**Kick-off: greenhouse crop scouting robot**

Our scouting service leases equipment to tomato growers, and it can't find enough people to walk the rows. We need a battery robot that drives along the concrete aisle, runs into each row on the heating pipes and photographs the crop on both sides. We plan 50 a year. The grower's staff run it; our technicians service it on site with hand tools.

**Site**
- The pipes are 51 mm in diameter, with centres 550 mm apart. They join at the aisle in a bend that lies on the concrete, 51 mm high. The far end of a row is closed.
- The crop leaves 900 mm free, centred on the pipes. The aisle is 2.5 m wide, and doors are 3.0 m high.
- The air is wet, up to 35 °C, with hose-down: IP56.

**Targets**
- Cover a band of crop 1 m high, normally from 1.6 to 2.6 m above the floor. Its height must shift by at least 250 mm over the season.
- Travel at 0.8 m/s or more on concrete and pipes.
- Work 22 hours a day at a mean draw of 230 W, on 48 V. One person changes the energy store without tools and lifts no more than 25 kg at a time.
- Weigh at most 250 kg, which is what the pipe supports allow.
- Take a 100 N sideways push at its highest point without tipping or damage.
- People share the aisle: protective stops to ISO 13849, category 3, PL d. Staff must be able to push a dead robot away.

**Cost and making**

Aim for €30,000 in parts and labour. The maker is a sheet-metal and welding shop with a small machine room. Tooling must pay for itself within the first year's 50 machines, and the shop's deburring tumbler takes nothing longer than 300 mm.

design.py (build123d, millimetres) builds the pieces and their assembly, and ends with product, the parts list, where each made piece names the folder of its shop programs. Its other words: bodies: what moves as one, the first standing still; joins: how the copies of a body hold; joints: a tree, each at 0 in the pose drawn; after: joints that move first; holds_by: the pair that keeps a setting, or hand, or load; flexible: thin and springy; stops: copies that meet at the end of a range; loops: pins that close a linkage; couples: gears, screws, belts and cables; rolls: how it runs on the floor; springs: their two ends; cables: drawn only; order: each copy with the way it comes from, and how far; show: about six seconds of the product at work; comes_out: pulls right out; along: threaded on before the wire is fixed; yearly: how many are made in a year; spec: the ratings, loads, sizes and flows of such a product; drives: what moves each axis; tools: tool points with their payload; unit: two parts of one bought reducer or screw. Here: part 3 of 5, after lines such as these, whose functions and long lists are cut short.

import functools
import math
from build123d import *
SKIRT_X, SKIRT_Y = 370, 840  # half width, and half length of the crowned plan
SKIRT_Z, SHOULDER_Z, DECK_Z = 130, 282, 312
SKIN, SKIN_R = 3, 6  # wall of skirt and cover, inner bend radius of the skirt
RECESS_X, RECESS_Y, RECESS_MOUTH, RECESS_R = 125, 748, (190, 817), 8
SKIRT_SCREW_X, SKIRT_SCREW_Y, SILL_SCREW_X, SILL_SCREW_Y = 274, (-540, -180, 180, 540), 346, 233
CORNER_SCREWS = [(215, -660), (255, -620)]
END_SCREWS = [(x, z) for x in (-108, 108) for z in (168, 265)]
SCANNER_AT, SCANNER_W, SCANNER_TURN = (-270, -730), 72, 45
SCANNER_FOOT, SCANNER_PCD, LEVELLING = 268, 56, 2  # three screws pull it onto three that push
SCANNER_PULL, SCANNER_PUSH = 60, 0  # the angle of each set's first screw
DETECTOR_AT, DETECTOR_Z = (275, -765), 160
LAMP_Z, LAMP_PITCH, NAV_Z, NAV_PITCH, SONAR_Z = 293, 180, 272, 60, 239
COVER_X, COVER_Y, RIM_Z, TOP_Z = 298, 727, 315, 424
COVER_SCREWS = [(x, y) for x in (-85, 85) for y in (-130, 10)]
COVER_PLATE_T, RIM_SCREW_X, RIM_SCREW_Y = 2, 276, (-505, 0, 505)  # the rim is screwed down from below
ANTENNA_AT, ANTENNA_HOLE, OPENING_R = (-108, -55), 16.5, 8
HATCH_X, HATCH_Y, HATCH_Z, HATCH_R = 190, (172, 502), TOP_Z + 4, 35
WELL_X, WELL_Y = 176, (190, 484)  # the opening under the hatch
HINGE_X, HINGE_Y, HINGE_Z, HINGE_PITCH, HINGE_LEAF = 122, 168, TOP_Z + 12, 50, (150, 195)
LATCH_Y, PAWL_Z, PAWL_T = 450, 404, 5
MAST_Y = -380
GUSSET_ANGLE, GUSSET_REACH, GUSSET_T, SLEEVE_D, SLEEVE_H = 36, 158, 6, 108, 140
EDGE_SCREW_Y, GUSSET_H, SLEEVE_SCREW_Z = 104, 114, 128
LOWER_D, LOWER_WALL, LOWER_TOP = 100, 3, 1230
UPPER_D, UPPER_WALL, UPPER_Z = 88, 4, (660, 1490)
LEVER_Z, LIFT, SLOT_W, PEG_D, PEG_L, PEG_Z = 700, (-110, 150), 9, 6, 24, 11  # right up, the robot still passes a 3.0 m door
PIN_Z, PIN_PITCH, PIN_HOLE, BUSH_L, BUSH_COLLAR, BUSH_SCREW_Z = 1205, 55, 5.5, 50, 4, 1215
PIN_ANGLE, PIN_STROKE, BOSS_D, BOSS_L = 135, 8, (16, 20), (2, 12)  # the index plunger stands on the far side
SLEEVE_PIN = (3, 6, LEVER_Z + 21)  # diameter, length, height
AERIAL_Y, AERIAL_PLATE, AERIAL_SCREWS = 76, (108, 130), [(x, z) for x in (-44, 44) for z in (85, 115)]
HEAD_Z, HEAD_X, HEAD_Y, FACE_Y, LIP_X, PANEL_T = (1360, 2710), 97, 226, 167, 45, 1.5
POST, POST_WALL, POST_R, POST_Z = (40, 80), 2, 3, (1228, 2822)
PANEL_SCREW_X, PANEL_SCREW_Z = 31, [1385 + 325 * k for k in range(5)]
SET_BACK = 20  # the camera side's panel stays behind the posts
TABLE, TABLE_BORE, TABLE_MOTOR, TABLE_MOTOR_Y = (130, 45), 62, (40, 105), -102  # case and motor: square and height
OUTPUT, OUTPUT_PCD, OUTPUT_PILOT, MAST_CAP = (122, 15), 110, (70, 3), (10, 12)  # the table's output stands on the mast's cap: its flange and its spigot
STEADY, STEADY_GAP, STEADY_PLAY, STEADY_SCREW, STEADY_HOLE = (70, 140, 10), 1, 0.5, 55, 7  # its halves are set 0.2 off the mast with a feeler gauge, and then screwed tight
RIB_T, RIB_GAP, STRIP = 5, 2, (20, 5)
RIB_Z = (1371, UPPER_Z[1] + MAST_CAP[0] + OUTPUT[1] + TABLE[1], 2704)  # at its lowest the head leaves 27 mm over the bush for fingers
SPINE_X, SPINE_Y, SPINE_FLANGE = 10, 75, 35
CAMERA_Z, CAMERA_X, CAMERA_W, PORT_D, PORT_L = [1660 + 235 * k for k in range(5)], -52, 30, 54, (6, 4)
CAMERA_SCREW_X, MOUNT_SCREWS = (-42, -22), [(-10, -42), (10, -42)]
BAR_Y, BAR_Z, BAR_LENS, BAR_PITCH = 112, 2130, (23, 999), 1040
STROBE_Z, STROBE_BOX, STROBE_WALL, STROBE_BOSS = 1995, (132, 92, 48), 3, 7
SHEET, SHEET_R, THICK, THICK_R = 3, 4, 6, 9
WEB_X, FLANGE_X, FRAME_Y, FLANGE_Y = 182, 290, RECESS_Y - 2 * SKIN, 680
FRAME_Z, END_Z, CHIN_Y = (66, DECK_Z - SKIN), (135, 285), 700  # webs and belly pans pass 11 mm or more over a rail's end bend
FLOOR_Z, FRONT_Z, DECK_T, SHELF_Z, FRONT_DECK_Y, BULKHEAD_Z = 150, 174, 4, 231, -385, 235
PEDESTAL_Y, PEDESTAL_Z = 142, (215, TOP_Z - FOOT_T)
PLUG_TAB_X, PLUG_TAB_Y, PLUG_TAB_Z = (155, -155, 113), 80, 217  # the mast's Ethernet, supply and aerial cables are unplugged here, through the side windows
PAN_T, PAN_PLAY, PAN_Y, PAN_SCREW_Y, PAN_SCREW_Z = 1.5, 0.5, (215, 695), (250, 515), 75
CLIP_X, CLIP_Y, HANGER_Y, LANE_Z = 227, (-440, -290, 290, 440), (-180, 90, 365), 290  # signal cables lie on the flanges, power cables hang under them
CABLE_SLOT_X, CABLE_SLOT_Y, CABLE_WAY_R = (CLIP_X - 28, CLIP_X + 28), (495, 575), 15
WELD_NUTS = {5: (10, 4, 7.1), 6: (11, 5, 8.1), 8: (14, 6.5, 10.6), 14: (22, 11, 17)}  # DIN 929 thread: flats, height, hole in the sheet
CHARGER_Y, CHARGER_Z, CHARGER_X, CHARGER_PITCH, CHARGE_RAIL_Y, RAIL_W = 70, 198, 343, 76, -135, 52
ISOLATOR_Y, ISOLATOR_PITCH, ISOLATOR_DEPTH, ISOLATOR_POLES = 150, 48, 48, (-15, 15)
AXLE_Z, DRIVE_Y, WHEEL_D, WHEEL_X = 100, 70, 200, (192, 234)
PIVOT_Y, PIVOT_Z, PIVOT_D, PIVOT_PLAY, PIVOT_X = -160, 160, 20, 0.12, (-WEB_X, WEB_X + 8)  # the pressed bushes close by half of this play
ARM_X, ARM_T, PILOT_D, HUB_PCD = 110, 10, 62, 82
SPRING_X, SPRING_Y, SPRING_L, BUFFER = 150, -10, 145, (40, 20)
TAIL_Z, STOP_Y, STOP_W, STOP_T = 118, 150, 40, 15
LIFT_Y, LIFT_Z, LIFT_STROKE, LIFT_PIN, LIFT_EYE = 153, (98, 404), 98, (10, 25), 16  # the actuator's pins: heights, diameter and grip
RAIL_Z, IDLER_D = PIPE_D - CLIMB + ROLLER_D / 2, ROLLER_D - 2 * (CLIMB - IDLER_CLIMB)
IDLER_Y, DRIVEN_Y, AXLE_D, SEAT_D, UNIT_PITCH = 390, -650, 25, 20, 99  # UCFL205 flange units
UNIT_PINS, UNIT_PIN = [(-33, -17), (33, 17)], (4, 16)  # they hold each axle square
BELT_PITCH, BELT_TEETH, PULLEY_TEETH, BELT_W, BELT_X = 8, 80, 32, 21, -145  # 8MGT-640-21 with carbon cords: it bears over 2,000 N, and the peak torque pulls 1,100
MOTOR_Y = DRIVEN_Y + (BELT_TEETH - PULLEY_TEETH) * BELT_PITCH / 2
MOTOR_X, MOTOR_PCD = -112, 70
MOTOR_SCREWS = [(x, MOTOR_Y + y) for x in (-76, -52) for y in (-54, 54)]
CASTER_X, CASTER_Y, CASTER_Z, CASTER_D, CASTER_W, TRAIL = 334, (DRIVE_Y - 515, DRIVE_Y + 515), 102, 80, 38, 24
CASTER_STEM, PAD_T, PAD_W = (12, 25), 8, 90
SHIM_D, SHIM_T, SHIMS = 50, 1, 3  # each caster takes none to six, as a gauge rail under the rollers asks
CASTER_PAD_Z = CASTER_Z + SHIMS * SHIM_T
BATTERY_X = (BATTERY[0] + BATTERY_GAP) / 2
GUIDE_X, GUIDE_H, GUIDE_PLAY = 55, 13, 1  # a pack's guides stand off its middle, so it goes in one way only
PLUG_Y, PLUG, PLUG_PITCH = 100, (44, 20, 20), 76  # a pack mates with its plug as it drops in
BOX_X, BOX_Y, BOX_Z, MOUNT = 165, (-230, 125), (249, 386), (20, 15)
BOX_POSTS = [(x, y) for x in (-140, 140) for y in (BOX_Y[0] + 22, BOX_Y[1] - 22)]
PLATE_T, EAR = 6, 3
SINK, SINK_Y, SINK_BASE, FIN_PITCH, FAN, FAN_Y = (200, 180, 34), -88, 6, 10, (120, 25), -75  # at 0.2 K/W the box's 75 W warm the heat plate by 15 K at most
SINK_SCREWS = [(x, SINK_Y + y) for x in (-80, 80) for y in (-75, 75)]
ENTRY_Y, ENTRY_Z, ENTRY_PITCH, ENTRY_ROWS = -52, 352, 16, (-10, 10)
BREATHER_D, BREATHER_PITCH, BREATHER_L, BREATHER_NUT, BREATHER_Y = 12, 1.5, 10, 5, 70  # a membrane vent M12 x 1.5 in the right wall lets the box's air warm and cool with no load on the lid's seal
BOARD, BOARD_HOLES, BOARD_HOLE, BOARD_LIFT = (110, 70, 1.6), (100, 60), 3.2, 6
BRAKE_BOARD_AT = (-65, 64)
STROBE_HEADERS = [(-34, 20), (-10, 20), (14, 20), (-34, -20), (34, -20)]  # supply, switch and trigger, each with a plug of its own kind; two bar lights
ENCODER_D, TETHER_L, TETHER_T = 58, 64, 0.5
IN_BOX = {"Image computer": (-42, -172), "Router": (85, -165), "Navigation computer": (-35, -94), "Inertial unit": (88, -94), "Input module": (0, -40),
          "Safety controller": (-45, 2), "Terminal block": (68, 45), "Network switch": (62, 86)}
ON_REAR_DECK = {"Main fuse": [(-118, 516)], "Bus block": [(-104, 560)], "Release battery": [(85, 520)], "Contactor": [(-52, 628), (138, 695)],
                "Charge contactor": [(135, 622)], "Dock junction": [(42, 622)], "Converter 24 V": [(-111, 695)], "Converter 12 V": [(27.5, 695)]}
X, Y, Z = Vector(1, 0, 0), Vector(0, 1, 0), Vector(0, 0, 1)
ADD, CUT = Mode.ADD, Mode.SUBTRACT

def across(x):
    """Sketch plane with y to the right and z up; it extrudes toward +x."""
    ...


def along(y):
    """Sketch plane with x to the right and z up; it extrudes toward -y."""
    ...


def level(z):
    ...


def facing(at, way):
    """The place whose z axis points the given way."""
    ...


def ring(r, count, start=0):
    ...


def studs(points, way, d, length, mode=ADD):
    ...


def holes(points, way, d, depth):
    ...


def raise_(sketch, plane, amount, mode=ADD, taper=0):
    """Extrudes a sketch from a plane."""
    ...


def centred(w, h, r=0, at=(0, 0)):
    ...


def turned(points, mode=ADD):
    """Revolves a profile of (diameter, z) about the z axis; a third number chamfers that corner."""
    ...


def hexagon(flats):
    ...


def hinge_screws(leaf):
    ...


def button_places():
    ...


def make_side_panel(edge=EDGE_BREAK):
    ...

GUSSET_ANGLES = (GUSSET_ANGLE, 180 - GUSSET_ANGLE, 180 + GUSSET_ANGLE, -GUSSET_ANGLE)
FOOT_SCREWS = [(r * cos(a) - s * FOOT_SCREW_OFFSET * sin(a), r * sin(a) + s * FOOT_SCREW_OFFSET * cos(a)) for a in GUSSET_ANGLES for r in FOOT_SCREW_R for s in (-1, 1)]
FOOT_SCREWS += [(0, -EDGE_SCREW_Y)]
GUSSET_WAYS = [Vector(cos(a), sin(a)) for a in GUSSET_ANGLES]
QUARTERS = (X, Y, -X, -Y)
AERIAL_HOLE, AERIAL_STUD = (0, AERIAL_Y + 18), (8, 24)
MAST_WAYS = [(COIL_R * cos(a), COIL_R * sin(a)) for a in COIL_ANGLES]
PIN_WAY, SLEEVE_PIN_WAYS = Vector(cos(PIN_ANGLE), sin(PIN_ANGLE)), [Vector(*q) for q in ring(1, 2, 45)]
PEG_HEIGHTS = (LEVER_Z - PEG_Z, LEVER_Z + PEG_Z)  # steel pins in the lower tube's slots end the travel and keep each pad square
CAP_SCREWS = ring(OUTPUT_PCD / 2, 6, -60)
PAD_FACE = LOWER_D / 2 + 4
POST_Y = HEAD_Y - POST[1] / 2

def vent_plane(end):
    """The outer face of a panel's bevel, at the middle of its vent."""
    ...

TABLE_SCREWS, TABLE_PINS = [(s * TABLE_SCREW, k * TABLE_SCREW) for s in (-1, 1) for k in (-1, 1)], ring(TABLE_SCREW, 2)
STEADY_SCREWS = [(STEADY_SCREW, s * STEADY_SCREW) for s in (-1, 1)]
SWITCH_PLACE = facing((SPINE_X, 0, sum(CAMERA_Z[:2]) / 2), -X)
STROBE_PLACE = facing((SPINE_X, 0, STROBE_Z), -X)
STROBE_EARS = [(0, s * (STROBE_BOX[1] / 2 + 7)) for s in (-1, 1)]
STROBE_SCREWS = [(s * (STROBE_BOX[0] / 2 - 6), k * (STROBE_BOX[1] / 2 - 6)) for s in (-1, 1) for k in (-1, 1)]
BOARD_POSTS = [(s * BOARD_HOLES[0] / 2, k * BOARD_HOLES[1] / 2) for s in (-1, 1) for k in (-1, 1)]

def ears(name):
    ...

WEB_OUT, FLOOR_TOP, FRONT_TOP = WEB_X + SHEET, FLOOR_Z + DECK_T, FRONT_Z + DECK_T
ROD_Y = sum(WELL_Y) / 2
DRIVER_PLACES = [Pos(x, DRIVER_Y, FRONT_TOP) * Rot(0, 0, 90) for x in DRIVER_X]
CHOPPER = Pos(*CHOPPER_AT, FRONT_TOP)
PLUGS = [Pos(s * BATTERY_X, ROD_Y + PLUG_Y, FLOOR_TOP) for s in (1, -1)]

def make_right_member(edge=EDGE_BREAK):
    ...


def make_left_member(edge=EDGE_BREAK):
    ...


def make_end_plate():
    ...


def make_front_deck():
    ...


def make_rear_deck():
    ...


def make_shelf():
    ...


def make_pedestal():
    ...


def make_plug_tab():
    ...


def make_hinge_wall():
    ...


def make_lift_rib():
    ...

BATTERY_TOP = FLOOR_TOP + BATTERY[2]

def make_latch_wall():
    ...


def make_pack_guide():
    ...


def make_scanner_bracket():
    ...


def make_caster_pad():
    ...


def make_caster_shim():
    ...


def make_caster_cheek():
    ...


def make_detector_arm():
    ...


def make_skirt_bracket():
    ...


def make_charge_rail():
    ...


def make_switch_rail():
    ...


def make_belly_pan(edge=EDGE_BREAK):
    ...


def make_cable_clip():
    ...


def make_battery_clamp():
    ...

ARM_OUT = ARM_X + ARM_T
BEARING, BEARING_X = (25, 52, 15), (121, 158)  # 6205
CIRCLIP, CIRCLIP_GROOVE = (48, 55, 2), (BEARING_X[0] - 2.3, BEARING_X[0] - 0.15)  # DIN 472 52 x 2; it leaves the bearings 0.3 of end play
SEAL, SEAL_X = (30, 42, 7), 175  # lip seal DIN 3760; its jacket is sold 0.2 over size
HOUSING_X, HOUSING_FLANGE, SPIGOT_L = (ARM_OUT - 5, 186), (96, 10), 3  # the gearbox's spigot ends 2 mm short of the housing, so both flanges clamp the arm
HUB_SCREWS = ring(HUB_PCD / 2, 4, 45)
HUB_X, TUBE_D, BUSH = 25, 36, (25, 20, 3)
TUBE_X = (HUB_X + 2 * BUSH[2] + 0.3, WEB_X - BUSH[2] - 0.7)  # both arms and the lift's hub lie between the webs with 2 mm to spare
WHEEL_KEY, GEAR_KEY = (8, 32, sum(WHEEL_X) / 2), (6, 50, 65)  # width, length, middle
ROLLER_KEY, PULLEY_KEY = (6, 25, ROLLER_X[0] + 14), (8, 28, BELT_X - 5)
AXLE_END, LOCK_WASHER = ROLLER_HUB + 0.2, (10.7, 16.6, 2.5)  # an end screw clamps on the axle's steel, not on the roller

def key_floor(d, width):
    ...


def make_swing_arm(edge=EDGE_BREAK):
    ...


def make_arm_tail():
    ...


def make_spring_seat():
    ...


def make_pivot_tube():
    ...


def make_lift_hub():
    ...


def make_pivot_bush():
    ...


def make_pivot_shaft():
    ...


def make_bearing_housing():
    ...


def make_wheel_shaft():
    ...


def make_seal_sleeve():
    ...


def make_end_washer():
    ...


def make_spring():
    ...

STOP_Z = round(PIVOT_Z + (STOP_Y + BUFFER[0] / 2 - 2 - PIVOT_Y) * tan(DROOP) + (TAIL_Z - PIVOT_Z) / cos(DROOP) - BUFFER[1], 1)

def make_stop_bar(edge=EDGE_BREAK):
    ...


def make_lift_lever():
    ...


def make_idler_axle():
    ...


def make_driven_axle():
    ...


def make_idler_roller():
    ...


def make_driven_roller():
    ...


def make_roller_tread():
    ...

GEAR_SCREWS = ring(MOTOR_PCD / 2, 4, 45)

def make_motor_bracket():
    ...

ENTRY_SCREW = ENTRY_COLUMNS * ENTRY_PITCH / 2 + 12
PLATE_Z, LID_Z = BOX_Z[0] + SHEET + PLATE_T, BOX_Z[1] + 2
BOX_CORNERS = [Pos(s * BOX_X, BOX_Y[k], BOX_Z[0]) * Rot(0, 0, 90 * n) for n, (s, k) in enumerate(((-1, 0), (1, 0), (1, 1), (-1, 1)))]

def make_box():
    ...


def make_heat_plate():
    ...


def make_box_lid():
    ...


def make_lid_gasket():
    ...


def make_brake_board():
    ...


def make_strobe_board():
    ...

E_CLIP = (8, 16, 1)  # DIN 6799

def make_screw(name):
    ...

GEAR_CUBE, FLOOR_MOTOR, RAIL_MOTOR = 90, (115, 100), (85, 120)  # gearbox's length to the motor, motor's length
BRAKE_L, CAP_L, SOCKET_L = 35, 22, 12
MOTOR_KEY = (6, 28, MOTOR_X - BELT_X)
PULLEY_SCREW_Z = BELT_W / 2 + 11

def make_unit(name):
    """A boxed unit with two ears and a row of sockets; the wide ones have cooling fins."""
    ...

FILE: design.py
def make_plunger_body():
    with BuildPart() as p:
        raise_(hexagon(12), level(0), 7)  # drawn out and given a quarter turn, its knob rests open
        studs([(0, 0, 0)], -Z, 10, sum(BOSS_L))
        holes([(0, 0, 7)], -Z, 5.1, sum(BOSS_L) + 7)
    return p.part


def make_plunger_pin():
    tip = -sum(BOSS_L) - PIN_STROKE
    with BuildPart() as p:
        turned([(0, tip), (5, tip, 0.5), (5, 7), (11, 7), (11, 12), (17, 14), (17, 19, 1.5), (0, 19)])
    return p.part


def make_post_cap():
    with BuildPart() as p:  # its fins stand over the tube's inner size
        raise_(centred(*POST, POST_R), level(0), 3)
        raise_(centred(POST[0] - 2 * POST_WALL, POST[1] - 2 * POST_WALL, 1), level(0), -12)
        raise_(centred(POST[0] - 8, POST[1] - 8, 1), level(0), -12, CUT)
    return p.part


def make_crop_camera():
    with BuildPart() as p:  # C-mount lens, 1 inch x 32
        raise_(centred(CAMERA_W, CAMERA_W, 2), across(CAMERA_X), 44)
        studs([(CAMERA_X, 0, 0)], -X, 25.4, 6)
        studs([(CAMERA_X - 6, 0, 0)], -X, 30, 28)
        holes([(CAMERA_X - 34, 0, 0)], X, 22, 2)
        studs([(CAMERA_X + 34, CAMERA_W / 2, 0)], Y, 12, 8)
        studs([(CAMERA_X + 34, -CAMERA_W / 2, 0)], -Y, 10, 8)  # exposure output, capped where it isn't used
        holes([(x, 0, -CAMERA_W / 2) for x in CAMERA_SCREW_X], Z, 3, 7)
    return p.part


def make_port_glass():
    with BuildPart() as p:
        studs([(0, 0, 0)], Z, 48, 3)
    return p.part


def make_bar_light():
    with BuildPart() as p:
        raise_(centred(38, BAR_PITCH + 24, 3), level(0), -22)
        raise_(centred(*BAR_LENS, 3), level(0), 3)
        studs([(0, -60, -22)], -Z, 12, 8)
        holes([(0, s * BAR_PITCH / 2, 0) for s in (-1, 1)], -Z, 6, 18)
    return p.part


# ================================================================ where each copy stands; of a pair, the first is usually the right or the front one, but the rear one for the rail axles and the bar lights
HERE, HALF, MAST = Location(), Rot(0, 0, 180), Pos(0, MAST_Y, 0)
BOTH, SIDES = (HERE, HALF), (1, -1)
DRIVES = [facing((0, DRIVE_Y, AXLE_Z), X * s) for s in SIDES]
FLOOR_MOTORS = [d * facing((-FLOOR_MOTOR[0], 0, ARM_X - GEAR_CUBE / 2), -X) for d in DRIVES]
AXLES = [facing((0, y, RAIL_Z), X) for y in (IDLER_Y, DRIVEN_Y)]
AXLE_ENDS = [facing((0, y, RAIL_Z), X * s) for y in (IDLER_Y, DRIVEN_Y) for s in SIDES]
FLANGE_UNITS = [e * Pos(0, 0, WEB_OUT) for e in AXLE_ENDS]
RAIL_GEAR = facing((MOTOR_X, MOTOR_Y, RAIL_Z), -X)
RAIL_STATOR = facing((MOTOR_X + RAIL_MOTOR[0], MOTOR_Y, RAIL_Z), X)
PULLEYS = [facing((BELT_X, y, RAIL_Z), -X) for y in (DRIVEN_Y, MOTOR_Y)]
ENCODER = AXLES[0]
PIVOT, LIFT_PINS = facing((0, PIVOT_Y, PIVOT_Z), X), [facing((LIFT_PIN[1] / 2, LIFT_Y, z), X) for z in LIFT_Z]
CASTERS = [Pos(s * CASTER_X, y, 0) for y in CASTER_Y for s in SIDES]
SWIVELS = (-135, 0, 45, 0)
FORKS = [c * Rot(0, 0, a) for c, a in zip(CASTERS, SWIVELS)]
OUTRIGGERS = [Pos(0, y, 0) * turn for y in CASTER_Y for turn in BOTH]
LAMPS, DEPTH_CAMERAS, END_SONARS = [[turn * facing((0, -RECESS_Y, z), -Y) for turn in BOTH] for z in (LAMP_Z, NAV_Z, SONAR_Z)]
DETECTORS = [turn * facing((s * DETECTOR_AT[0], DETECTOR_AT[1], DETECTOR_Z), -Z) for turn in BOTH for s in SIDES]
SCANNERS = [turn * Pos(*SCANNER_AT, SCANNER_FOOT) for turn in BOTH]
BUTTONS = button_places()
HINGES = [Pos(s * HINGE_X, HINGE_Y, HINGE_Z) for s in SIDES]
LATCH = Pos(0, LATCH_Y, HATCH_Z + SKIN)
ANTENNA = Pos(*ANTENNA_AT, TOP_Z)
CHARGER = facing((CHARGER_X, CHARGER_Y, CHARGER_Z), X)
ISOLATOR = facing((THICK - CHARGER_X, ISOLATOR_Y, CHARGER_Z), -X)
ENTRIES = [facing((s * BOX_X, ENTRY_Y, ENTRY_Z), X * s) for s in SIDES]
BREATHER = facing((BOX_X, BREATHER_Y, ENTRY_Z), X)
BRAKE_PLACE = Pos(*BRAKE_BOARD_AT, PLATE_Z)
STROBE = MAST * STROBE_PLACE
STROBE_LID = STROBE * Pos(0, 0, STROBE_BOX[2])
BOARDS = (BRAKE_PLACE, STROBE * Pos(0, 0, STROBE_BOSS))
RIM_BLOCKS = [turn * Pos(RIM_SCREW_X, y, DECK_Z) for turn in BOTH for y in RIM_SCREW_Y]
MAST_PLUGS = [MAST * Pos(x, PLUG_TAB_Y, PLUG_TAB_Z) for x in PLUG_TAB_X]
CLIPS = [Pos(s * CLIP_X, y, FRAME_Z[1]) for s in SIDES for y in CLIP_Y] + [facing((s * CLIP_X, y, FRAME_Z[1] - SHEET), -Z) for s in SIDES for y in HANGER_Y]
PADS = [MAST * Rot(0, 0, a) for a in (0, 90, 180, 270)]
BUSH_SCREWS = [MAST * facing(way * (LOWER_D / 2) + Z * BUSH_SCREW_Z, way) for way in QUARTERS]
SLEEVE_SCREWS = [MAST * facing(way * (SLEEVE_D / 2) + Z * (TOP_Z + SLEEVE_SCREW_Z), way) for way in GUSSET_WAYS]
LEVERS = [pad * facing((PAD_FACE, 0, LEVER_Z), X) * Rot(0, 0, a) for pad, a in zip(PADS, (0, 180, 0, 0))]
BOSS = MAST * facing(PIN_WAY * (LOWER_D / 2) + Z * PIN_Z, PIN_WAY)
PLUNGER = BOSS * Pos(0, 0, BOSS_L[1])
CAP_PLACE, TABLE_PLACE = MAST * Pos(0, 0, UPPER_Z[1]), MAST * Pos(0, 0, RIB_Z[1])
STEADIES = [MAST * Pos(0, 0, RIB_Z[0] + RIB_T) * turn for turn in BOTH]
CAMERAS = [MAST * Pos(0, 0, z) for z in CAMERA_Z]
PORTS = [c * facing((-HEAD_X, 0, 0), -X) for c in CAMERAS]
BARS = [MAST * facing((PANEL_T - HEAD_X, s * BAR_Y, BAR_Z), -X) for s in SIDES]
LIPS = [(turn, end, HEAD_Y - back) for turn, back in zip(BOTH, (0, SET_BACK)) for end in (-1, 1)]


def over(places, points, z=0):
    """Screws whose heads lie on top of the placed pieces."""
    return [place * Pos(*q, z) for place in places for q in points]


def under(places, points=((0, 0),), z=0):
    """Screws and nuts that come from behind the placed pieces."""
    return [place * Pos(*q, -z) * Rot(180, 0, 0) for place in places for q in points]


def keyed(places, d, key):
    return [place * Pos(key_floor(d, key[0]), 0, key[2]) for place in places]


def radial(places, r, z):
    return [place * facing((0, -r, z), -Y) for place in places]


def at_corners(z):
    """Front right, front left, rear left, rear right; every second copy is turned over."""
    return [turn * Pos(0, 0, z) * Rot(0, a, 0) for turn in BOTH for a in (0, 180)]


def lifted(places, z):
    return [place * Pos(0, 0, z) for place in places]


FRAME_PAINT, WHITE, BLACK = "#2c3035 paint", "white paint", "#14181c paint"
S235, A5052, A6061, A6063, V2A, POM = "mild steel S235", "aluminium 5052-H32", "aluminium 6061-T6", "aluminium 6063-T6", "stainless steel 304", "acetal (POM)"

# Made pieces: material, finish, places
MADE = {
    "Right member": (S235, FRAME_PAINT, [HERE]),
    "Left member": (S235, FRAME_PAINT, [HERE]),
    "End plate": (S235, FRAME_PAINT, BOTH),
    "Front deck": (S235, FRAME_PAINT, [HERE]),
    "Rear deck": (S235, FRAME_PAINT, [HERE]),
    "Shelf": (S235, FRAME_PAINT, [HERE]),
    "Pedestal": (S235, FRAME_PAINT, [MAST]),
    "Hinge wall": (S235, FRAME_PAINT, [HERE]),
    "Plug tab": (S235, FRAME_PAINT, MAST_PLUGS),
    "Latch wall": (S235, FRAME_PAINT, [HERE]),
    "Caster pad": (S235, FRAME_PAINT, OUTRIGGERS),
    "Caster shim": (V2A, "stainless steel", [caster * Pos(0, 0, CASTER_Z + k * SHIM_T) for caster in CASTERS for k in range(SHIMS)]),
    "Caster cheek": (S235, FRAME_PAINT, OUTRIGGERS),
    "Skirt bracket": (S235, FRAME_PAINT, over(BOTH, [(0, s * SILL_SCREW_Y) for s in SIDES])),
    "Detector arm": (S235, FRAME_PAINT, at_corners(DETECTOR_Z + SHEET / 2)),
    "Charge rail": (S235, FRAME_PAINT, [HERE]),
    "Switch rail": (S235, FRAME_PAINT, [HERE]),
    "Belly pan": (V2A, "stainless steel", BOTH[::-1]),
    "Swing arm": (S235, BLACK, [Pos(x, DRIVE_Y, AXLE_Z) for x in (ARM_X, -ARM_OUT)]),
    "Arm tail": (S235, BLACK, [Pos(s * SPRING_X, STOP_Y, TAIL_Z) * turn for s, turn in zip(SIDES, BOTH)]),
    "Spring seat": (S235, BLACK, [Pos(s * SPRING_X, SPRING_Y, SHELF_Z - SPRING_L) * turn for s, turn in zip(SIDES, BOTH)]),
    "Pivot tube": (S235, BLACK, [facing((0, PIVOT_Y, PIVOT_Z), X * s) for s in SIDES]),
    "Pivot bush": ("phosphor bronze", "bronze", [facing((s * x, PIVOT_Y, PIVOT_Z), X * (s * k)) for s in SIDES for x, k in zip(TUBE_X, (-1, 1))]
                   + [facing((s * HUB_X, PIVOT_Y, PIVOT_Z), X * s) for s in SIDES]),
    "Pivot shaft": (V2A, "stainless steel", [PIVOT]),
    "Lift hub": (S235, BLACK, [PIVOT]),
    "Lift lever": (S235, BLACK, [HERE]),
    "Lift rib": (S235, FRAME_PAINT, [Pos(s * (LIFT_PIN[1] - DECK_T - 0.4) / 2, 0, 0) for s in SIDES]),
    "Bearing housing": (A6061, "aluminium", DRIVES),
    "Wheel shaft": (V2A, "stainless steel", DRIVES),
    "Seal sleeve": (V2A, "stainless steel", DRIVES),
    "End washer": (V2A, "stainless steel", lifted(DRIVES, WHEEL_X[1]) + lifted(AXLE_ENDS, AXLE_END)),
    "Spring": ("spring steel", "blue paint", [Pos(s * SPRING_X, SPRING_Y, SHELF_Z - SPRING_L) for s in SIDES]),
    "Stop bar": (S235, BLACK, [Pos(0, STOP_Y, STOP_Z)]),
    "Idler axle": (V2A, "stainless steel", AXLES[:1]),
    "Driven axle": (V2A, "stainless steel", AXLES[1:]),
    "Idler roller": (POM, "black plastic", AXLE_ENDS[:2]),
    "Driven roller": (A6061, "aluminium", AXLE_ENDS[2:]),
    "Roller tread": ("rubber NBR", "black rubber", AXLE_ENDS[2:]),
    "Motor bracket": (S235, BLACK, [HERE]),
    "Battery clamp": (S235, BLACK, [Pos(0, ROD_Y, BATTERY_TOP)]),
    "Pack guide": (S235, FRAME_PAINT, [Pos(s * BATTERY_X + GUIDE_X, y, 0) * turn for y, turn in zip(WELL_Y, BOTH) for s in SIDES]),
    "Scanner bracket": (S235, FRAME_PAINT, lifted(BOTH, SCANNER_FOOT - LEVELLING)),
    "Cable clip": ("PA12", "black plastic", CLIPS),
    "Box": (A5052, "aluminium", [HERE]),
    "Heat plate": (A6061, "aluminium", [HERE]),
    "Box lid": (A5052, "aluminium", [HERE]),
    "Lid gasket": ("foam", "black foam", [HERE]),
    "Brake board": ("FR4", "green", lifted(BOARDS[:1], BOARD_LIFT)),
    "Strobe board": ("FR4", "green", lifted(BOARDS[1:], BOARD_LIFT)),
    "Side panel": (A5052, BLACK, BOTH),
    "End panel": (A5052, BLACK, BOTH),
    "Corner": ("ASA", "#14181c plastic", BOTH),
    "Scanner corner": ("ASA", "#14181c plastic", BOTH),
    "Cover": ("ASA", "white plastic", [HERE]),
    "Cover plate": (A5052, "aluminium", [Pos(0, 0, TOP_Z - SKIN - COVER_PLATE_T)]),
    "Rim block": ("ASA", "white plastic", RIM_BLOCKS),
    "Hatch": (A5052, WHITE, [HERE]),
    "Pawl": (V2A, "stainless steel", [Pos(0, LATCH_Y, PAWL_Z - PAWL_T)]),
    "Mast gasket": ("foam", "white foam", [MAST * Pos(0, 0, PEDESTAL_Z[1])]),
    "Mast flange": (A6061, WHITE, [MAST * Pos(0, 0, PEDESTAL_Z[1])]),
    "Mast sleeve": (A6061, WHITE, [MAST * Pos(0, 0, TOP_Z)]),
    "Gusset": (A6061, WHITE, [MAST * Pos(0, 0, TOP_Z) * Rot(0, 0, a) for a in GUSSET_ANGLES]),
    "Aerial plate": (A6061, WHITE, [MAST * Pos(0, 0, TOP_Z)]),
    "Lower tube": (A6061, WHITE, [MAST]),
    "Upper tube": (A6061, WHITE, [MAST]),
    "Mast cap": (A6061, WHITE, [CAP_PLACE]),
    "Mast ring": (A6061, WHITE, [MAST]),
    "Guide sleeve": (POM, "white plastic", [MAST]),
    "Mast bush": (POM, "white plastic", [MAST]),
    "Clamp pad": ("PA12", "white plastic", PADS),
    "Post": (A6063, WHITE, [MAST * Pos(0, s * POST_Y, 0) for s in (-1, 1)]),
    "Bottom rib": (A6061, WHITE, [MAST * Pos(0, 0, RIB_Z[0])]),
    "Middle rib": (A6061, WHITE, [TABLE_PLACE]),
    "Top rib": (A6061, WHITE, [MAST * Pos(0, 0, RIB_Z[2])]),
    "Panel strip": (A6063, WHITE, [MAST * turn * Pos(0, end * (y - PANEL_T - STRIP[1] / 2), 0) for turn, end, y in LIPS]),
    "Spine": (A5052, WHITE, [MAST]),
    "Steady": (POM, "white plastic", STEADIES),
    "Camera bracket": (A5052, "aluminium", CAMERAS),
    "Head panel": (A5052, WHITE, [MAST]),
    "Camera panel": (A5052, WHITE, [MAST * HALF]),
    "Vent filter": ("foam", "grey foam", under([MAST * vent_plane(end).location for end in (-1, 1)], z=PANEL_T)),
    "Port frame": (A6061, "black anodised aluminium", PORTS),
    "Port gasket": ("rubber EPDM", "black rubber", PORTS),
    "Bulkhead": (S235, FRAME_PAINT, [Pos(0, y, z - FLOOR_Z) for y, z in zip(CASTER_Y, (FRONT_Z, FLOOR_Z))]),
    "Plunger boss": (A6061, WHITE, [BOSS]),
}


def thread(d, pitch, start, end, male=False):
    return {"male": male, "d": d, "pitch": pitch, "from": list(start), "to": list(end)}


def tapped(d, points, z, depth):
    return [thread(d, {3: 0.5, 4: 0.7, 5: 0.8, 6: 1, 8: 1.25, 14: 2}[d], (*q, z), (*q, z + depth)) for q in points]


def stud(d, pitch, length):
    return [thread(d, pitch, (0, 0, 0), (0, 0, -length), True)]


FLOOR_DRIVE = "right-angle planetary gearbox 30:1 with hollow shaft, on a brushless motor 48 V 250 W with 24 V brake and encoder, IP66"
RAIL_DRIVE = "planetary gearbox 25:1 on a brushless motor 48 V 400 W with 24 V brake and encoder, IP66"
WHEEL, CASTER = "drive wheel 200 x 40, polyurethane on cast iron, bore 25 with keyway", "twin-wheel swivel caster 80 mm with direction reset spring and M12 stem, polyurethane, 150 kg"
FLANGE_UNIT, AXLE_ENCODER = "flange bearing unit UCFL205", "hollow-shaft incremental encoder 24 V with spring tether, bore 25, IP67"
ACTUATOR, GAS_SPRING = "self-locking linear actuator 24 V 4 A with limit switches, 1500 N, stroke 100, IP66", "gas spring 10/22, 250 N, stroke 350, long barrel, M8 studs, the upper one on a swivel"
ROTARY_TABLE = "hollow rotary table 130, bore 62, with crossed-roller bearing and gearbox 180:1, on a servo motor 24 V 30 W with brake, absolute encoder and Ethernet driver, IP65"
COOLER = "extruded heat sink 200 x 180 x 34, 0.2 K/W, with guarded fan 12 V 3 W, IP68"
STOP, LAMP, HINGE = "emergency stop button 22 mm, 2 NC, 24 V 3 A, IP66", "LED light bar 24 V 6 W, IP67", "torque hinge 76 x 64, 3 N m, polyamide with stainless pin"
TURN_LATCH, INDEX = "quarter-turn latch with flat handle and detent, M22", "index plunger M10 x 1 with spring and rest position, pin 5"
DARK, STEEL, ZINC = "black plastic", "steel", "zinc steel"
CENTRE = [(0, 0)]
TRIM, TAPE = "edge trim, EPDM rubber, cut to length", "EPDM foam tape 5 x 3, cut to length"
SKIRT_SEATS = over(BOTH, [(SKIRT_SCREW_X, y) for y in SKIRT_SCREW_Y], DECK_Z)
SILL_SEATS = under(BOTH, [(SILL_SCREW_X, s * SILL_SCREW_Y) for s in SIDES], -SKIRT_Z)
CORNER_SEATS = over(BOTH, [(s * x, y) for s in SIDES for x, y in CORNER_SCREWS], DECK_Z)
PAN_SEATS = [facing((s * (WEB_OUT + PAN_PLAY + PAN_T), end * y, PAN_SCREW_Z), X * s) for s in SIDES for end in SIDES for y in PAN_SCREW_Y]
END_SEATS = [turn * facing((x, -RECESS_Y, z), -Y) for turn in BOTH for x, z in END_SCREWS]
MOUNT_SEATS, HINGE_SEATS = over([HERE], BOX_POSTS, SHELF_Z + SHEET), over([HERE], hinge_screws(0), TOP_Z)
BRACKET_SEATS, PIVOT_SEAT = under([HERE], MOTOR_SCREWS, THICK - FRONT_Z), facing((-WEB_OUT, PIVOT_Y, PIVOT_Z), -X)
UNIT_SEATS, RIM_SEATS = over(FLANGE_UNITS, ring(UNIT_PITCH / 2, 2), 13), under(RIM_BLOCKS)
WEBS = [across(x).location for x in (WEB_X, -WEB_OUT)]


def weld_nuts(d, places):
    return f"hexagon weld nut DIN 929 M{d}", FRAME_PAINT, 24 if d > 8 else 0.6 * d, places, tapped(d, CENTRE, -0.6, WELD_NUTS[d][1] + 0.6)


# Bought pieces: name in the trade, finish, grams, places, threads
BOUGHT = {
    "Floor gearbox": (FLOOR_DRIVE, "aluminium", 2300, DRIVES, tapped(6, HUB_SCREWS, ARM_X, -14)),
    "Floor output": (FLOOR_DRIVE, STEEL, 450, DRIVES),
    "Floor stator": (FLOOR_DRIVE, BLACK, 950, FLOOR_MOTORS),
    "Floor rotor": (FLOOR_DRIVE, STEEL, 550, FLOOR_MOTORS),
    "Floor brake": (FLOOR_DRIVE, STEEL, 450, lifted(FLOOR_MOTORS, FLOOR_MOTOR[1])),
    "Floor encoder": (FLOOR_DRIVE, DARK, 110, lifted(FLOOR_MOTORS, FLOOR_MOTOR[1] + BRAKE_L)),
    "Rail gearbox": (RAIL_DRIVE, "aluminium", 2000, [RAIL_GEAR], tapped(6, GEAR_SCREWS, 0, -13)),
    "Rail output": (RAIL_DRIVE, STEEL, 300, [RAIL_GEAR]),
    "Rail stator": (RAIL_DRIVE, BLACK, 1200, [RAIL_STATOR]),
    "Rail rotor": (RAIL_DRIVE, STEEL, 650, [RAIL_STATOR]),
    "Rail brake": (RAIL_DRIVE, STEEL, 450, lifted([RAIL_STATOR], RAIL_MOTOR[1])),
    "Rail encoder": (RAIL_DRIVE, DARK, 120, lifted([RAIL_STATOR], RAIL_MOTOR[1] + BRAKE_L)),
    "Wheel centre": (WHEEL, "dark grey paint", 2500, DRIVES),
    "Wheel tread": (WHEEL, "#8a5a40 rubber", 420, DRIVES),
    "Shaft seal": ("lip seal DIN 3760 30 x 42 x 7, NBR", "black rubber", 9, lifted(DRIVES, SEAL_X)),
    "Wheel key": ("parallel key DIN 6885 A 8 x 7 x 32", STEEL, 13, keyed(DRIVES, BEARING[0], WHEEL_KEY)),
    "Gearbox key": ("parallel key DIN 6885 A 6 x 6 x 50", STEEL, 14, keyed(DRIVES, SEAT_D, GEAR_KEY)),
    "Roller key": ("parallel key DIN 6885 A 6 x 6 x 25", STEEL, 7, keyed(AXLE_ENDS, SEAT_D, ROLLER_KEY)),
    "Pulley key": ("parallel key DIN 6885 A 8 x 7 x 28", STEEL, 12, keyed(AXLES[1:], AXLE_D, PULLEY_KEY)),
    "Motor key": ("parallel key DIN 6885 A 6 x 6 x 28", STEEL, 8, keyed([RAIL_GEAR], SEAT_D, MOTOR_KEY)),
    # Of the buffers, two pairs centre the springs' ends, one takes the bumps, and one stands on the stop bar.
    "Buffer": ("rubber buffer 40 x 20 with M8 stud", "black rubber", 45,
               [facing((s * SPRING_X, y, z), way) for y, z, way in ((SPRING_Y, SHELF_Z - SPRING_L, Z), (SPRING_Y, SHELF_Z, -Z), (STOP_Y, SHELF_Z, -Z), (STOP_Y, STOP_Z, Z)) for s in SIDES], stud(8, 1.25, 10)),
    "Bearing circlip": ("internal retaining clip DIN 472 52 x 2", "blackened steel", 8, lifted(DRIVES, CIRCLIP_GROOVE[0])),
    "Lift actuator": (ACTUATOR, "aluminium", 1050, [Pos(0, LIFT_Y, 0)]),
    "Lift rod": (ACTUATOR, "stainless steel", 250, [Pos(0, LIFT_Y, 0)]),
    "Lift pin": ("grooved clevis pin 10 x 29", "stainless steel", 22, LIFT_PINS),
    "Unit pin": ("slotted spring pin ISO 8752 4 x 16", "stainless steel", 1, over(FLANGE_UNITS, UNIT_PINS, -SHEET)),
    "Flange unit": (FLANGE_UNIT, "dark blue paint", 480, FLANGE_UNITS),
    "Flange unit ring": (FLANGE_UNIT, STEEL, 120, FLANGE_UNITS, [thread(6, 1, (0, -17, 31.5), (0, -AXLE_D / 2, 31.5))]),
    "Axle pulley": ("toothed pulley 8MGT, 32 teeth, 21 wide, bore 25 with keyway", STEEL, 1000, PULLEYS[:1], [thread(6, 1, (0, -AXLE_D / 2 - 10, PULLEY_SCREW_Z), (0, -AXLE_D / 2, PULLEY_SCREW_Z))]),
    "Motor pulley": ("toothed pulley 8MGT, 32 teeth, 21 wide, bore 20 with keyway", STEEL, 1020, PULLEYS[1:], [thread(6, 1, (0, -SEAT_D / 2 - 10, PULLEY_SCREW_Z), (0, -SEAT_D / 2, PULLEY_SCREW_Z))]),
    "Belt": ("toothed belt 8MGT-640-21, polyurethane with carbon cords", "black rubber", 70, [HERE]),
    "Axle encoder": (AXLE_ENCODER, DARK, 300, [ENCODER]),
    "Encoder tether": (AXLE_ENCODER, "stainless steel", 5, [ENCODER]),
    "Encoder hub": (AXLE_ENCODER, STEEL, 150, [ENCODER], [thread(6, 1, (0, -18, 23.5), (0, -AXLE_D / 2, 23.5))]),
    "Caster plate": (CASTER, ZINC, 220, lifted(CASTERS, CASTER_Z), [thread(CASTER_STEM[0], 1.75, (0, 0, 0), (0, 0, CASTER_STEM[1]), True)]),
    "Caster fork": (CASTER, ZINC, 230, FORKS),
    "Caster wheel": (CASTER, "#9a6a52 rubber", 300, [f * facing((0, TRAIL, CASTER_D / 2), X) for f in FORKS]),
    "Battery": ("sealed IP67 lithium battery pack 48 V 2800 Wh with protection and thermistors, for parallel use: it charges and discharges through one blind-mate socket, "
                "by a two-way MOSFET switch with precharge, and wakes on a charger's voltage", "dark blue plastic", 22000, [Pos(s * BATTERY_X, ROD_Y, FLOOR_TOP) for s in SIDES]),
    "Pack plug": ("floating blind-mate plug 60 V 60 A with data pins, IP67", DARK, 110, PLUGS),
    "Heat sink": (COOLER, "black anodised aluminium", 1130, [Pos(0, 0, BOX_Z[0])]),
    "Fan": (COOLER, DARK, 220, [Pos(0, FAN_Y, BOX_Z[0] - SINK[2])]),
    "Box mount": ("rubber mount 20 x 15, M6 male and female", "black rubber", 14, MOUNT_SEATS, stud(6, 1, 8) + tapped(6, CENTRE, MOUNT[1], -8)),
    "Box post": ("hexagon spacer M6 x 130, male and female", "aluminium", 30, over([HERE], BOX_POSTS, PLATE_Z), stud(6, 1, 15) + tapped(6, CENTRE, LID_Z - PLATE_Z, -14)),
    "Board post": ("hexagon spacer M3 x 6, male and female", "brass", 1, over(BOARDS, BOARD_POSTS), stud(3, 0.5, 5) + tapped(3, CENTRE, BOARD_LIFT, -4)),
    "Rim seal": ("EPDM foam tape 10 x 4.5, cut to length and joined", "black foam", 30, [HERE]),
    "Hatch gasket": ("self-adhesive hollow D seal 9 x 5.5, EPDM sponge, cut to length and joined", "black foam", 20, [HERE]),
    "Head panel seal": (TAPE, "black foam", 1, [MAST * Pos(0, 0, z) for z in RIB_Z[::2]]),
    "Camera panel seal": (TAPE, "black foam", 1, [MAST * HALF * Pos(0, 0, z) for z in RIB_Z[::2]]),
    "Box sealant": ("neutral-cure silicone sealant", "grey rubber", 3, BOX_CORNERS),
    "Front window trim": (TRIM, "black rubber", 10, WEBS[1:]),
    "Rear window trim": (TRIM, "black rubber", 7, WEBS),
    "Slot trim": (TRIM, "black rubber", 6, [Pos(s * CLIP_X - CLIP_X, y, FRAME_Z[1] - SHEET) for s in SIDES for y in (-sum(CABLE_SLOT_Y), 0)]),
    "Deck trim": (TRIM, "black rubber", 5, [Pos(0, 0, FLOOR_Z)]),
    "Pedestal trim": (TRIM, "black rubber", 18, [along(MAST_Y - PEDESTAL_Y + THICK).location]),
    "Side window trim": (TRIM, "black rubber", 40, [turn * across(SKIRT_X - SKIN).location for turn in BOTH]),
    "Weld nut M5": weld_nuts(5, under(PAN_SEATS, z=PAN_T + PAN_PLAY + SHEET) + under(END_SEATS, z=2 * SKIN + SHEET)),
    "Weld nut M6": weld_nuts(6, under(SKIRT_SEATS + CORNER_SEATS + SILL_SEATS + HINGE_SEATS, z=SKIN + SHEET) + under(MOUNT_SEATS, z=SHEET)),
    "Weld nut M8": weld_nuts(8, under(BRACKET_SEATS, z=DECK_T + THICK)),
    "Weld nut M14": weld_nuts(14, under(UNIT_SEATS, z=13 + SHEET)),
    "Lock washer": ("wedge-lock washer pair M10", "stainless steel", 2.5, lifted(MADE["End washer"][2], THICK) + [PIVOT_SEAT]),
    "Sealing washer": ("bonded sealing washer M6", ZINC, 0.5, over([HERE], BOX_POSTS, LID_Z + SHEET)),
    "Sleeve pin": ("slotted spring pin ISO 8752 3 x 6", "stainless steel", 0.2, [MAST * facing(way * (UPPER_D / 2 - 3.8) + Z * SLEEVE_PIN[2], way) for way in SLEEVE_PIN_WAYS]),
    "Stop pin": ("slotted spring pin ISO 8752 6 x 24", "stainless steel", 3, [MAST * facing(way * (PAD_FACE - 1 - PEG_L) + Z * z, way) for way in QUARTERS for z in PEG_HEIGHTS]),
    "Gas spring": (GAS_SPRING, BLACK, 850, [MAST], [thread(8, 1.25, (0, 0, RIB_Z[1]), (0, 0, RIB_Z[1] + 14), True)]),
    "Gas spring rod": (GAS_SPRING, "chrome", 260, [MAST * Pos(0, 0, TOP_Z)], stud(8, 1.25, 9)),
    "Rotary table": (ROTARY_TABLE, "black anodised aluminium", 2000, [TABLE_PLACE], tapped(6, TABLE_SCREWS, 0, -12)),
    "Table output": (ROTARY_TABLE, STEEL, 900, [TABLE_PLACE], tapped(5, CAP_SCREWS, -TABLE[1] - OUTPUT[1], 13)),
    "Mast plug": ("panel feed-through M16 with keyed M12 plug and socket, IP67", DARK, 40, MAST_PLUGS[:2], [thread(16, 1.5, (0, 0, 0), (0, 0, 12), True)]),
    "Aerial plug": ("coaxial panel feed-through M16 with two TNC plugs, 50 ohm, IP67", "nickel brass", 45, MAST_PLUGS[2:], [thread(16, 1.5, (0, 0, 0), (0, 0, 12), True)]),
    "Plug nut": ("lock nut M16 x 1.5", ZINC, 5, lifted(MAST_PLUGS, SHEET), [thread(16, 1.5, (0, 0, 0), (0, 0, 4))]),
    "Strobe box": ("polycarbonate enclosure 132 x 92 x 48, IP67", "grey plastic", 120, [STROBE], tapped(4, STROBE_SCREWS, STROBE_BOX[2], -10) + tapped(3, BOARD_POSTS, STROBE_BOSS, -5.8)),
    "Strobe lid": ("polycarbonate lid 132 x 92 with seal and five M12 threads, IP67", "grey plastic", 45, [STROBE_LID], [thread(12, 1.5, (*q, 0), (*q, STROBE_WALL)) for q in STROBE_HEADERS]),
    "Entry plate": ("split cable entry plate IP66, 18 grommets", "grey rubber", 60, ENTRIES),
    "Box vent": ("screw-in vent M12 x 1.5 with membrane and O-ring, 2 l/min at 70 mbar, IP68", DARK, 2, [BREATHER], stud(BREATHER_D, BREATHER_PITCH, BREATHER_L)),
    "Vent nut": ("lock nut M12 x 1.5", DARK, 1, under([BREATHER], z=SHEET), [thread(BREATHER_D, BREATHER_PITCH, (0, 0, 0), (0, 0, BREATHER_NUT))]),
    "Scanner": ("safety laser scanner 24 V 4 W, 270 degrees", DARK, 600, SCANNERS, tapped(5, ring(SCANNER_PCD / 2, 3, SCANNER_PULL), 0, 10)),
    "Lamp": (LAMP, DARK, 140, LAMPS, tapped(4, [(s * LAMP_PITCH / 2, 0) for s in SIDES], 0, 8)),
    "Lamp lens": (LAMP, "white plastic", 40, LAMPS),
    "Lamp clip": (LAMP, "stainless steel", 10, LAMPS),
    "Depth camera": ("stereo depth camera 5 V 3 W, IP66", "aluminium", 100, DEPTH_CAMERAS, tapped(4, [(s * NAV_PITCH / 2, 0) for s in SIDES], 0, 8)),
    "Sonar": ("ultrasonic sensor M18, 24 V 0.5 W, IP67", DARK, 35, END_SONARS + DETECTORS, stud(18, 1, 28)),
    "Sonar nut": ("lock nut M18 x 1", ZINC, 6, under(END_SONARS, z=SKIN) + under(DETECTORS, z=SHEET), [thread(18, 1, (0, 0, 0), (0, 0, 4))]),
    "Stop base": (STOP, "#e0a810 plastic", 40, BUTTONS[1::3], stud(22, 1.5, 20)),
    "Stop knob": (STOP, "#d8202c plastic", 12, BUTTONS[1::3]),
    "Twin button": ("twin push button 22 mm, 24 V 1 A, IP66", DARK, 40, [BUTTONS[k] for k in (0, 2, 5)], stud(22, 1.5, 20)),
    "Key switch": ("key switch 22 mm, 1 NO and 1 NC, 24 V 3 A, IP66", DARK, 55, BUTTONS[3:4], stud(22, 1.5, 20)),
    "Panel nut": ("lock nut M22 x 1.5", DARK, 3, under(BUTTONS + [LATCH], z=SKIN), [thread(22, 1.5, (0, 0, 0), (0, 0, 5))]),
    "Antenna": ("low-profile LTE antenna, M16", DARK, 40, [ANTENNA], stud(16, 1.5, 11)),
    "Antenna nut": ("lock nut M16 x 1.5", ZINC, 5, under([ANTENNA], z=SKIN + COVER_PLATE_T), [thread(16, 1.5, (0, 0, 0), (0, 0, 4))]),
    "Aerial": ("Wi-Fi panel antenna with coaxial tail, IP67", "white plastic", 150, [MAST * Pos(0, 0, TOP_Z)]),
    "Charge head": ("charging contact head, two poles, 60 V 30 A, with a docking switch that closes last and opens first, on a self-resetting fuse", "stainless steel", 450, [CHARGER]),
    "Isolator": ("battery isolator switch 60 V 100 A with auxiliary contact, IP67", "red plastic", 250, [ISOLATOR], tapped(5, ring(ISOLATOR_PITCH / 2, 2), 0, -10)),
    "Hinge base": (HINGE, DARK, 25, HINGES),
    "Hinge leaf": (HINGE, DARK, 18, HINGES),
    "Latch body": (TURN_LATCH, DARK, 35, [LATCH], stud(22, 1.5, 20)),
    "Latch handle": (TURN_LATCH, DARK, 25, [LATCH], tapped(5, CENTRE, PAWL_Z - HATCH_Z - SKIN - PAWL_T + 0.2, 12)),

    "Clamp lever": ("adjustable clamping lever M8 x 25", DARK, 50, LEVERS, stud(8, 1.25, 25)),
    "Plunger body": (INDEX, "stainless steel", 11, [PLUNGER], stud(10, 1, sum(BOSS_L))),
    "Plunger pin": (INDEX, "stainless steel", 9, [PLUNGER]),
    "Post cap": ("tube plug 80 x 40", "white plastic", 14, [MAST * facing((0, s * POST_Y, z), way) for z, way in zip(POST_Z, (-Z, Z)) for s in (-1, 1)]),
    "Crop camera": ("global-shutter GigE camera with C-mount lens that sees 36 degrees vertically, PTP clock and exposure output, PoE 48 V 4 W, IP65", DARK, 180, CAMERAS, tapped(3, [(x, 0) for x in CAMERA_SCREW_X], -CAMERA_W / 2, 7)),
    "Port glass": ("coated glass window 48 x 3", "clear", 14, lifted(PORTS, 1)),
    "Bar light": ("LED strobe bar light 1000 mm, 24 V 1 W in the mean, flashes of 10 A, IP66", "white plastic", 950, BARS, tapped(6, [(0, s * BAR_PITCH / 2) for s in SIDES], 0, -18)),
}
UNIT_TRADE = {
    "Image computer": ("fanless GPU computer 12 V 40 W with 4 TB SSD", "dark grey paint", 900), "Navigation computer": ("fanless computer 12 V 20 W with CAN", "dark grey paint", 600),
    "Router": ("Wi-Fi and LTE router 12 V 5 W", "aluminium", 150), "Inertial unit": ("inertial measuring unit 5 V 0.5 W", "orange paint", 40),
    "Input module": ("CAN input and output module 24 V 2 W with counter input and 6 A motor bridge", "blue plastic", 320), "Safety controller": ("safety controller PL d, 24 V 3 W, with ten pulse-tested outputs", "yellow plastic", 450),
    "Network switch": ("Ethernet switch with PTP, 5 ports, 12 V 3 W", "aluminium", 180), "Terminal block": ("terminal block, 12 V and 24 V, 10 A, with a self-resetting electronic breaker for each load", "grey plastic", 150),
    "Release battery": ("primary lithium battery 24 V 2 Ah with protection and thermal fuse", "blue plastic", 200), "Motor driver": ("CAN servo driver 48 V 15 A, 40 A peak, with safe torque off and 24 V logic supply, IP65", "black anodised aluminium", 550),
    "Main fuse": ("fuse box IP67, four fuses 58 V 40 A: one for each pack, the trunk and the charger", DARK, 170),
    "Brake chopper": ("brake chopper for a 48 V bus with its resistor of 4.7 ohm, cuts in at 57 V, IP65", "aluminium", 320),
    "Charge contactor": ("sealed contactor 60 V 80 A, coil 48 V 3 W", DARK, 280), "Dock junction": ("junction box IP67 with a signal relay, coil 48 V", "grey plastic", 60),
    "Contactor": ("sealed contactor 60 V 80 A with precharge and mirror contact, coil 24 V 3 W", DARK, 280), "Bus block": ("distribution block IP67, two poles, 60 V 100 A, two fused taps", "grey plastic", 150),
    "Converter 24 V": ("potted converter 48 V to 24 V 240 W", "aluminium", 450), "Converter 12 V": ("potted converter 48 V to 12 V 120 W", "aluminium", 400),
    "Camera switch": ("PoE Ethernet switch with PTP, 7 ports, 24 V 25 W, IP65", "aluminium", 250),
}
UNIT_PLACES = {name: [Pos(*q, PLATE_Z)] for name, q in IN_BOX.items()} | {name: over([HERE], at, FLOOR_TOP) for name, at in ON_REAR_DECK.items()}
UNIT_PLACES |= {"Motor driver": DRIVER_PLACES, "Brake chopper": [CHOPPER], "Camera switch": [MAST * SWITCH_PLACE]}
BOUGHT |= {name: (*UNIT_TRADE[name], at) for name, at in UNIT_PLACES.items()}


def unit_screws(names):
    return [q for name in names for q in over(UNIT_PLACES[name], ears(name), EAR)]


SPINE_SEATS = [c * facing((SPINE_X - SHEET, y, z), -X) for c in CAMERAS for y, z in MOUNT_SCREWS] + unit_screws(["Camera switch"]) + over([STROBE], STROBE_EARS, EAR)
ENTRY_SEATS = over(ENTRIES, ring(ENTRY_SCREW, 2), 6)

# Standard parts: name, places. These screws, nuts and washers are stainless; a fixed screw or nut in metal with no lock nut or lock washer gets medium thread locker.
STANDARD = {
    "Bearing inner ring": ("BEARING 6205", [d * Pos(0, 0, x) for d in DRIVES for x in BEARING_X]),
    "Bearing outer ring": ("BEARING 6205", [d * Pos(0, 0, x) for d in DRIVES for x in BEARING_X]),
    "Housing screw": ("ISO4762 M6x30", over(DRIVES, HUB_SCREWS, ARM_OUT + HOUSING_FLANGE[1])),
    "End screw": ("ISO4017 M10x20", lifted(MADE["End washer"][2], THICK + LOCK_WASHER[2])),
    "Pivot screw": ("ISO4017 M10x20", lifted([PIVOT_SEAT], LOCK_WASHER[2])),
    "Buffer nut": ("ISO4032 M8", under(BOUGHT["Buffer"][3][2:6], z=SHEET)),
    "Lift circlip": ("DIN6799 8", lifted(LIFT_PINS, -LIFT_PIN[1] - E_CLIP[2])),
    "Unit bolt": ("ISO4017 M14x30", lifted(UNIT_SEATS, 2.5)),
    "Unit washer": ("ISO7089 M14", UNIT_SEATS),
    "Ring set screw": ("ISO4026 M6x6", radial(FLANGE_UNITS, AXLE_D / 2 + 6, 31.5) + radial([ENCODER], AXLE_D / 2 + 6, 23.5)),
    "Pulley set screw": ("ISO4026 M6x10", radial(PULLEYS[:1], AXLE_D / 2 + 10, PULLEY_SCREW_Z) + radial(PULLEYS[1:], SEAT_D / 2 + 10, PULLEY_SCREW_Z)),
    "Encoder screw": ("ISO4762 M4x6", under([Pos(0, IDLER_Y + TETHER_L, FLOOR_Z)], z=TETHER_T)),
    "Gearbox screw": ("ISO4762 M6x16", over([RAIL_GEAR], GEAR_SCREWS, THICK)),
    "Bracket washer": ("ISO7089 M8", BRACKET_SEATS),
    "Bracket screw": ("ISO4017 M8x20", lifted(BRACKET_SEATS, 1.6)),
    "Caster nut": ("ISO4032 M12", lifted(CASTERS, CASTER_PAD_Z + PAD_T)),
    "Pan screw": ("ISO7380 M5x10", PAN_SEATS),
    "Deck screw": ("ISO4762 M4x8", unit_screws([*ON_REAR_DECK, "Motor driver", "Brake chopper"]) + over(PLUGS, ring(PLUG_PITCH / 2, 2), EAR)),
    "Plate screw": ("ISO4762 M4x8", unit_screws(IN_BOX)),
    "Entry screw": ("ISO4762 M4x16", ENTRY_SEATS),
    "Entry nut": ("ISO10511 M4", under(ENTRY_SEATS, z=6 + SHEET)),
    "Board screw": ("ISO4762 M3x5", over(BOARDS, BOARD_POSTS, BOARD_LIFT + BOARD[2])),
    "Lid screw": ("ISO7380 M6x12", over([HERE], BOX_POSTS, LID_Z + SHEET + 1)),
    "Sink screw": ("ISO4762 M4x14", under([Pos(0, 0, BOX_Z[0])], SINK_SCREWS, SINK_BASE)),
    "Clip screw": ("ISO7380 M3x6", lifted(CLIPS, 3)),
    "Battery rod": ("ROD M6x270", [Pos(0, ROD_Y, FLOOR_Z + 262)]),
    "Rod nut": ("ISO4032 M6", under([Pos(0, ROD_Y, FLOOR_Z)])),
    "Wing nut": ("DIN315 M6", [Pos(0, ROD_Y, BATTERY_TOP + THICK)]),
    "Rail screw": ("ISO4762 M5x10", over([CHARGER], ring(CHARGER_PITCH / 2, 2), 4)),
    "Isolator screw": ("ISO4762 M5x12", over([ISOLATOR], ring(ISOLATOR_PITCH / 2, 2), THICK)),
    "Fitting screw": ("ISO4762 M4x8", under(LAMPS, ring(LAMP_PITCH / 2, 2), SKIN) + under(DEPTH_CAMERAS, ring(NAV_PITCH / 2, 2), SKIN)),
    "End panel screw": ("ISO7380 M5x16", END_SEATS),
    "Scanner screw": ("ISO4762 M5x16", under(SCANNERS, ring(SCANNER_PCD / 2, 3, SCANNER_PULL), LEVELLING + THICK)),
    "Levelling screw": ("ISO4026 M5x10", under(SCANNERS, ring(SCANNER_PCD / 2, 3, SCANNER_PUSH), 10)),
    "Corner washer": ("ISO7089 M6", CORNER_SEATS),
    "Corner screw": ("ISO7380 M6x16", lifted(CORNER_SEATS, 1.6)),
    "Skirt screw": ("ISO7380 M6x12", SKIRT_SEATS + SILL_SEATS),
    "Cover washer": ("ISO7089 M6", over([HERE], COVER_SCREWS, TOP_Z)),
    "Cover screw": ("ISO7380 M6x16", over([HERE], COVER_SCREWS, TOP_Z + 1.6)),
    "Cover nut": ("ISO7040 M6", under([Pos(0, 0, TOP_Z)], COVER_SCREWS, SKIN + COVER_PLATE_T)),
    "Rim insert": ("INSERT M6x8", RIM_SEATS),
    "Rim screw": ("ISO4762 M6x14", lifted(RIM_SEATS, SKIN + SHEET)),
    "Hinge screw": ("ISO7380 M6x20", lifted(HINGE_SEATS, 7)),
    "Leaf screw": ("ISO7380 M5x16", over([HERE], hinge_screws(1), HATCH_Z + SKIN + 5)),
    "Leaf nut": ("ISO7040 M5", under([HERE], hinge_screws(1), -HATCH_Z)),
    "Pawl screw": ("ISO7380 M5x10", under([Pos(0, LATCH_Y, PAWL_Z - PAWL_T)])),
    "Foot screw": ("ISO7380 M6x16", over([MAST], FOOT_SCREWS, TOP_Z)),
    "Aerial screw": ("ISO4762 M4x10", [MAST * facing((x, AERIAL_Y + GUSSET_T + 3, TOP_Z + z), Y) for x, z in AERIAL_SCREWS]),
    "Sleeve washer": ("ISO7089 M4", SLEEVE_SCREWS),
    "Sleeve screw": ("ISO7380 M4x8", lifted(SLEEVE_SCREWS, 0.8)),
    "Bush washer": ("ISO7089 M3", BUSH_SCREWS),
    "Bush screw": ("ISO7380 M3x5", lifted(BUSH_SCREWS, 0.5)),
    "Gas spring nut": ("ISO4032 M8", [MAST * Pos(0, 0, RIB_Z[1] + RIB_T)]),
    "Mast gland": ("GLAND M12", under([MAST], [*MAST_WAYS, AERIAL_HOLE], -PEDESTAL_Z[1])),
    "Head gland": ("GLAND M12", over([TABLE_PLACE], MAST_WAYS, RIB_T)),
    "Table screw": ("ISO4762 M6x14", over([TABLE_PLACE], TABLE_SCREWS, RIB_T)),
    "Cap screw": ("ISO4762 M5x20", under([CAP_PLACE], CAP_SCREWS)),
    "Steady screw": ("ISO7380 M5x25", under(STEADIES, STEADY_SCREWS, RIB_T)),
    "Steady washer": ("ISO7089 M5", over(STEADIES, STEADY_SCREWS, STEADY[2])),
    "Steady nut": ("ISO7040 M5", over(STEADIES, STEADY_SCREWS, STEADY[2] + 1)),
    "Camera screw": ("ISO4762 M3x8", under(CAMERAS, [(x, 0) for x in CAMERA_SCREW_X], CAMERA_W / 2 + SHEET)),
    "Spine screw": ("ISO4762 M4x12", SPINE_SEATS),
    "Spine nut": ("ISO10511 M4", under(SPINE_SEATS, z=2 * SHEET)),
    "Strobe screw": ("ISO4762 M4x10", over([STROBE_LID], STROBE_SCREWS, STROBE_WALL)),
    "Strobe gland": ("GLAND M12", over([STROBE_LID], STROBE_HEADERS, STROBE_WALL)),
    "Bar screw": ("ISO7380 M6x16", over(BARS, [(0, s * BAR_PITCH / 2) for s in SIDES], PANEL_T)),
    "Panel screw": ("ISO7380 M4x8", [MAST * turn * facing((PANEL_SCREW_X, end * y, z), Y * end) for turn, end, y in LIPS for z in PANEL_SCREW_Z]),
}
PLACES = {name: row[2] for name, row in MADE.items()} | {name: row[3] for name, row in BOUGHT.items()} | {name: row[1] for name, row in STANDARD.items()}


def copies(name, part):
    return [place * part for place in PLACES[name]]


def screws(name):
    return copies(name, make_screw(STANDARD[name][0]))


def units(name):
    return copies(name, make_unit(name))


if __name__ == "__main__":
    assembly = Compound(children=[
        *copies("Right member", make_right_member()),  # Right member
        *copies("Left member", make_left_member()),  # Left member
        *copies("End plate", make_end_plate()),  # End plate
        *copies("Front deck", make_front_deck()),  # Front deck
        *copies("Rear deck", make_rear_deck()),  # Rear deck
        *copies("Shelf", make_shelf()),  # Shelf
        *copies("Pedestal", make_pedestal()),  # Pedestal
        *copies("Hinge wall", make_hinge_wall()),  # Hinge wall
        *copies("Plug tab", make_plug_tab()),  # Plug tab
        *copies("Latch wall", make_latch_wall()),  # Latch wall
        *copies("Caster pad", make_caster_pad()),  # Caster pad
        *copies("Caster shim", make_caster_shim()),  # Caster shim
        *copies("Caster cheek", make_caster_cheek()),  # Caster cheek
        *copies("Skirt bracket", make_skirt_bracket()),  # Skirt bracket
        *copies("Detector arm", make_detector_arm()),  # Detector arm
        *copies("Charge rail", make_charge_rail()),  # Charge rail
        *copies("Switch rail", make_switch_rail()),  # Switch rail
        *copies("Belly pan", make_belly_pan()),  # Belly pan
        *copies("Swing arm", make_swing_arm()),  # Swing arm
        *copies("Arm tail", make_arm_tail()),  # Arm tail
        *copies("Spring seat", make_spring_seat()),  # Spring seat
        *copies("Lift hub", make_lift_hub()),  # Lift hub
        *copies("Lift lever", make_lift_lever()),  # Lift lever
        *copies("Lift rib", make_lift_rib()),  # Lift rib
        *copies("Pivot tube", make_pivot_tube()),  # Pivot tube
        *copies("Pivot bush", make_pivot_bush()),  # Pivot bush
        *copies("Pivot shaft", make_pivot_shaft()),  # Pivot shaft
        *copies("Bearing housing", make_bearing_housing()),  # Bearing housing
        *copies("Wheel shaft", make_wheel_shaft()),  # Wheel shaft
        *copies("Seal sleeve", make_seal_sleeve()),  # Seal sleeve
        *copies("End washer", make_end_washer()),  # End washer
        *copies("Spring", make_spring()),  # Spring
        *copies("Stop bar", make_stop_bar()),  # Stop bar
        *copies("Idler axle", make_idler_axle()),  # Idler axle
        *copies("Driven axle", make_driven_axle()),  # Driven axle
        *copies("Idler roller", make_idler_roller()),  # Idler roller
        *copies("Driven roller", make_driven_roller()),  # Driven roller
        *copies("Roller tread", make_roller_tread()),  # Roller tread
        *copies("Motor bracket", make_motor_bracket()),  # Motor bracket
        *copies("Battery clamp", make_battery_clamp()),  # Battery clamp
        *copies("Pack guide", make_pack_guide()),  # Pack guide
        *copies("Scanner bracket", make_scanner_bracket()),  # Scanner bracket
        *copies("Cable clip", make_cable_clip()),  # Cable clip
        *copies("Box", make_box()),  # Box
        *copies("Heat plate", make_heat_plate()),  # Heat plate
        *copies("Box lid", make_box_lid()),  # Box lid
        *copies("Lid gasket", make_lid_gasket()),  # Lid gasket
        *copies("Brake board", make_brake_board()),  # Brake board
        *copies("Strobe board", make_strobe_board()),  # Strobe board
        *copies("Side panel", make_side_panel()),  # Side panel
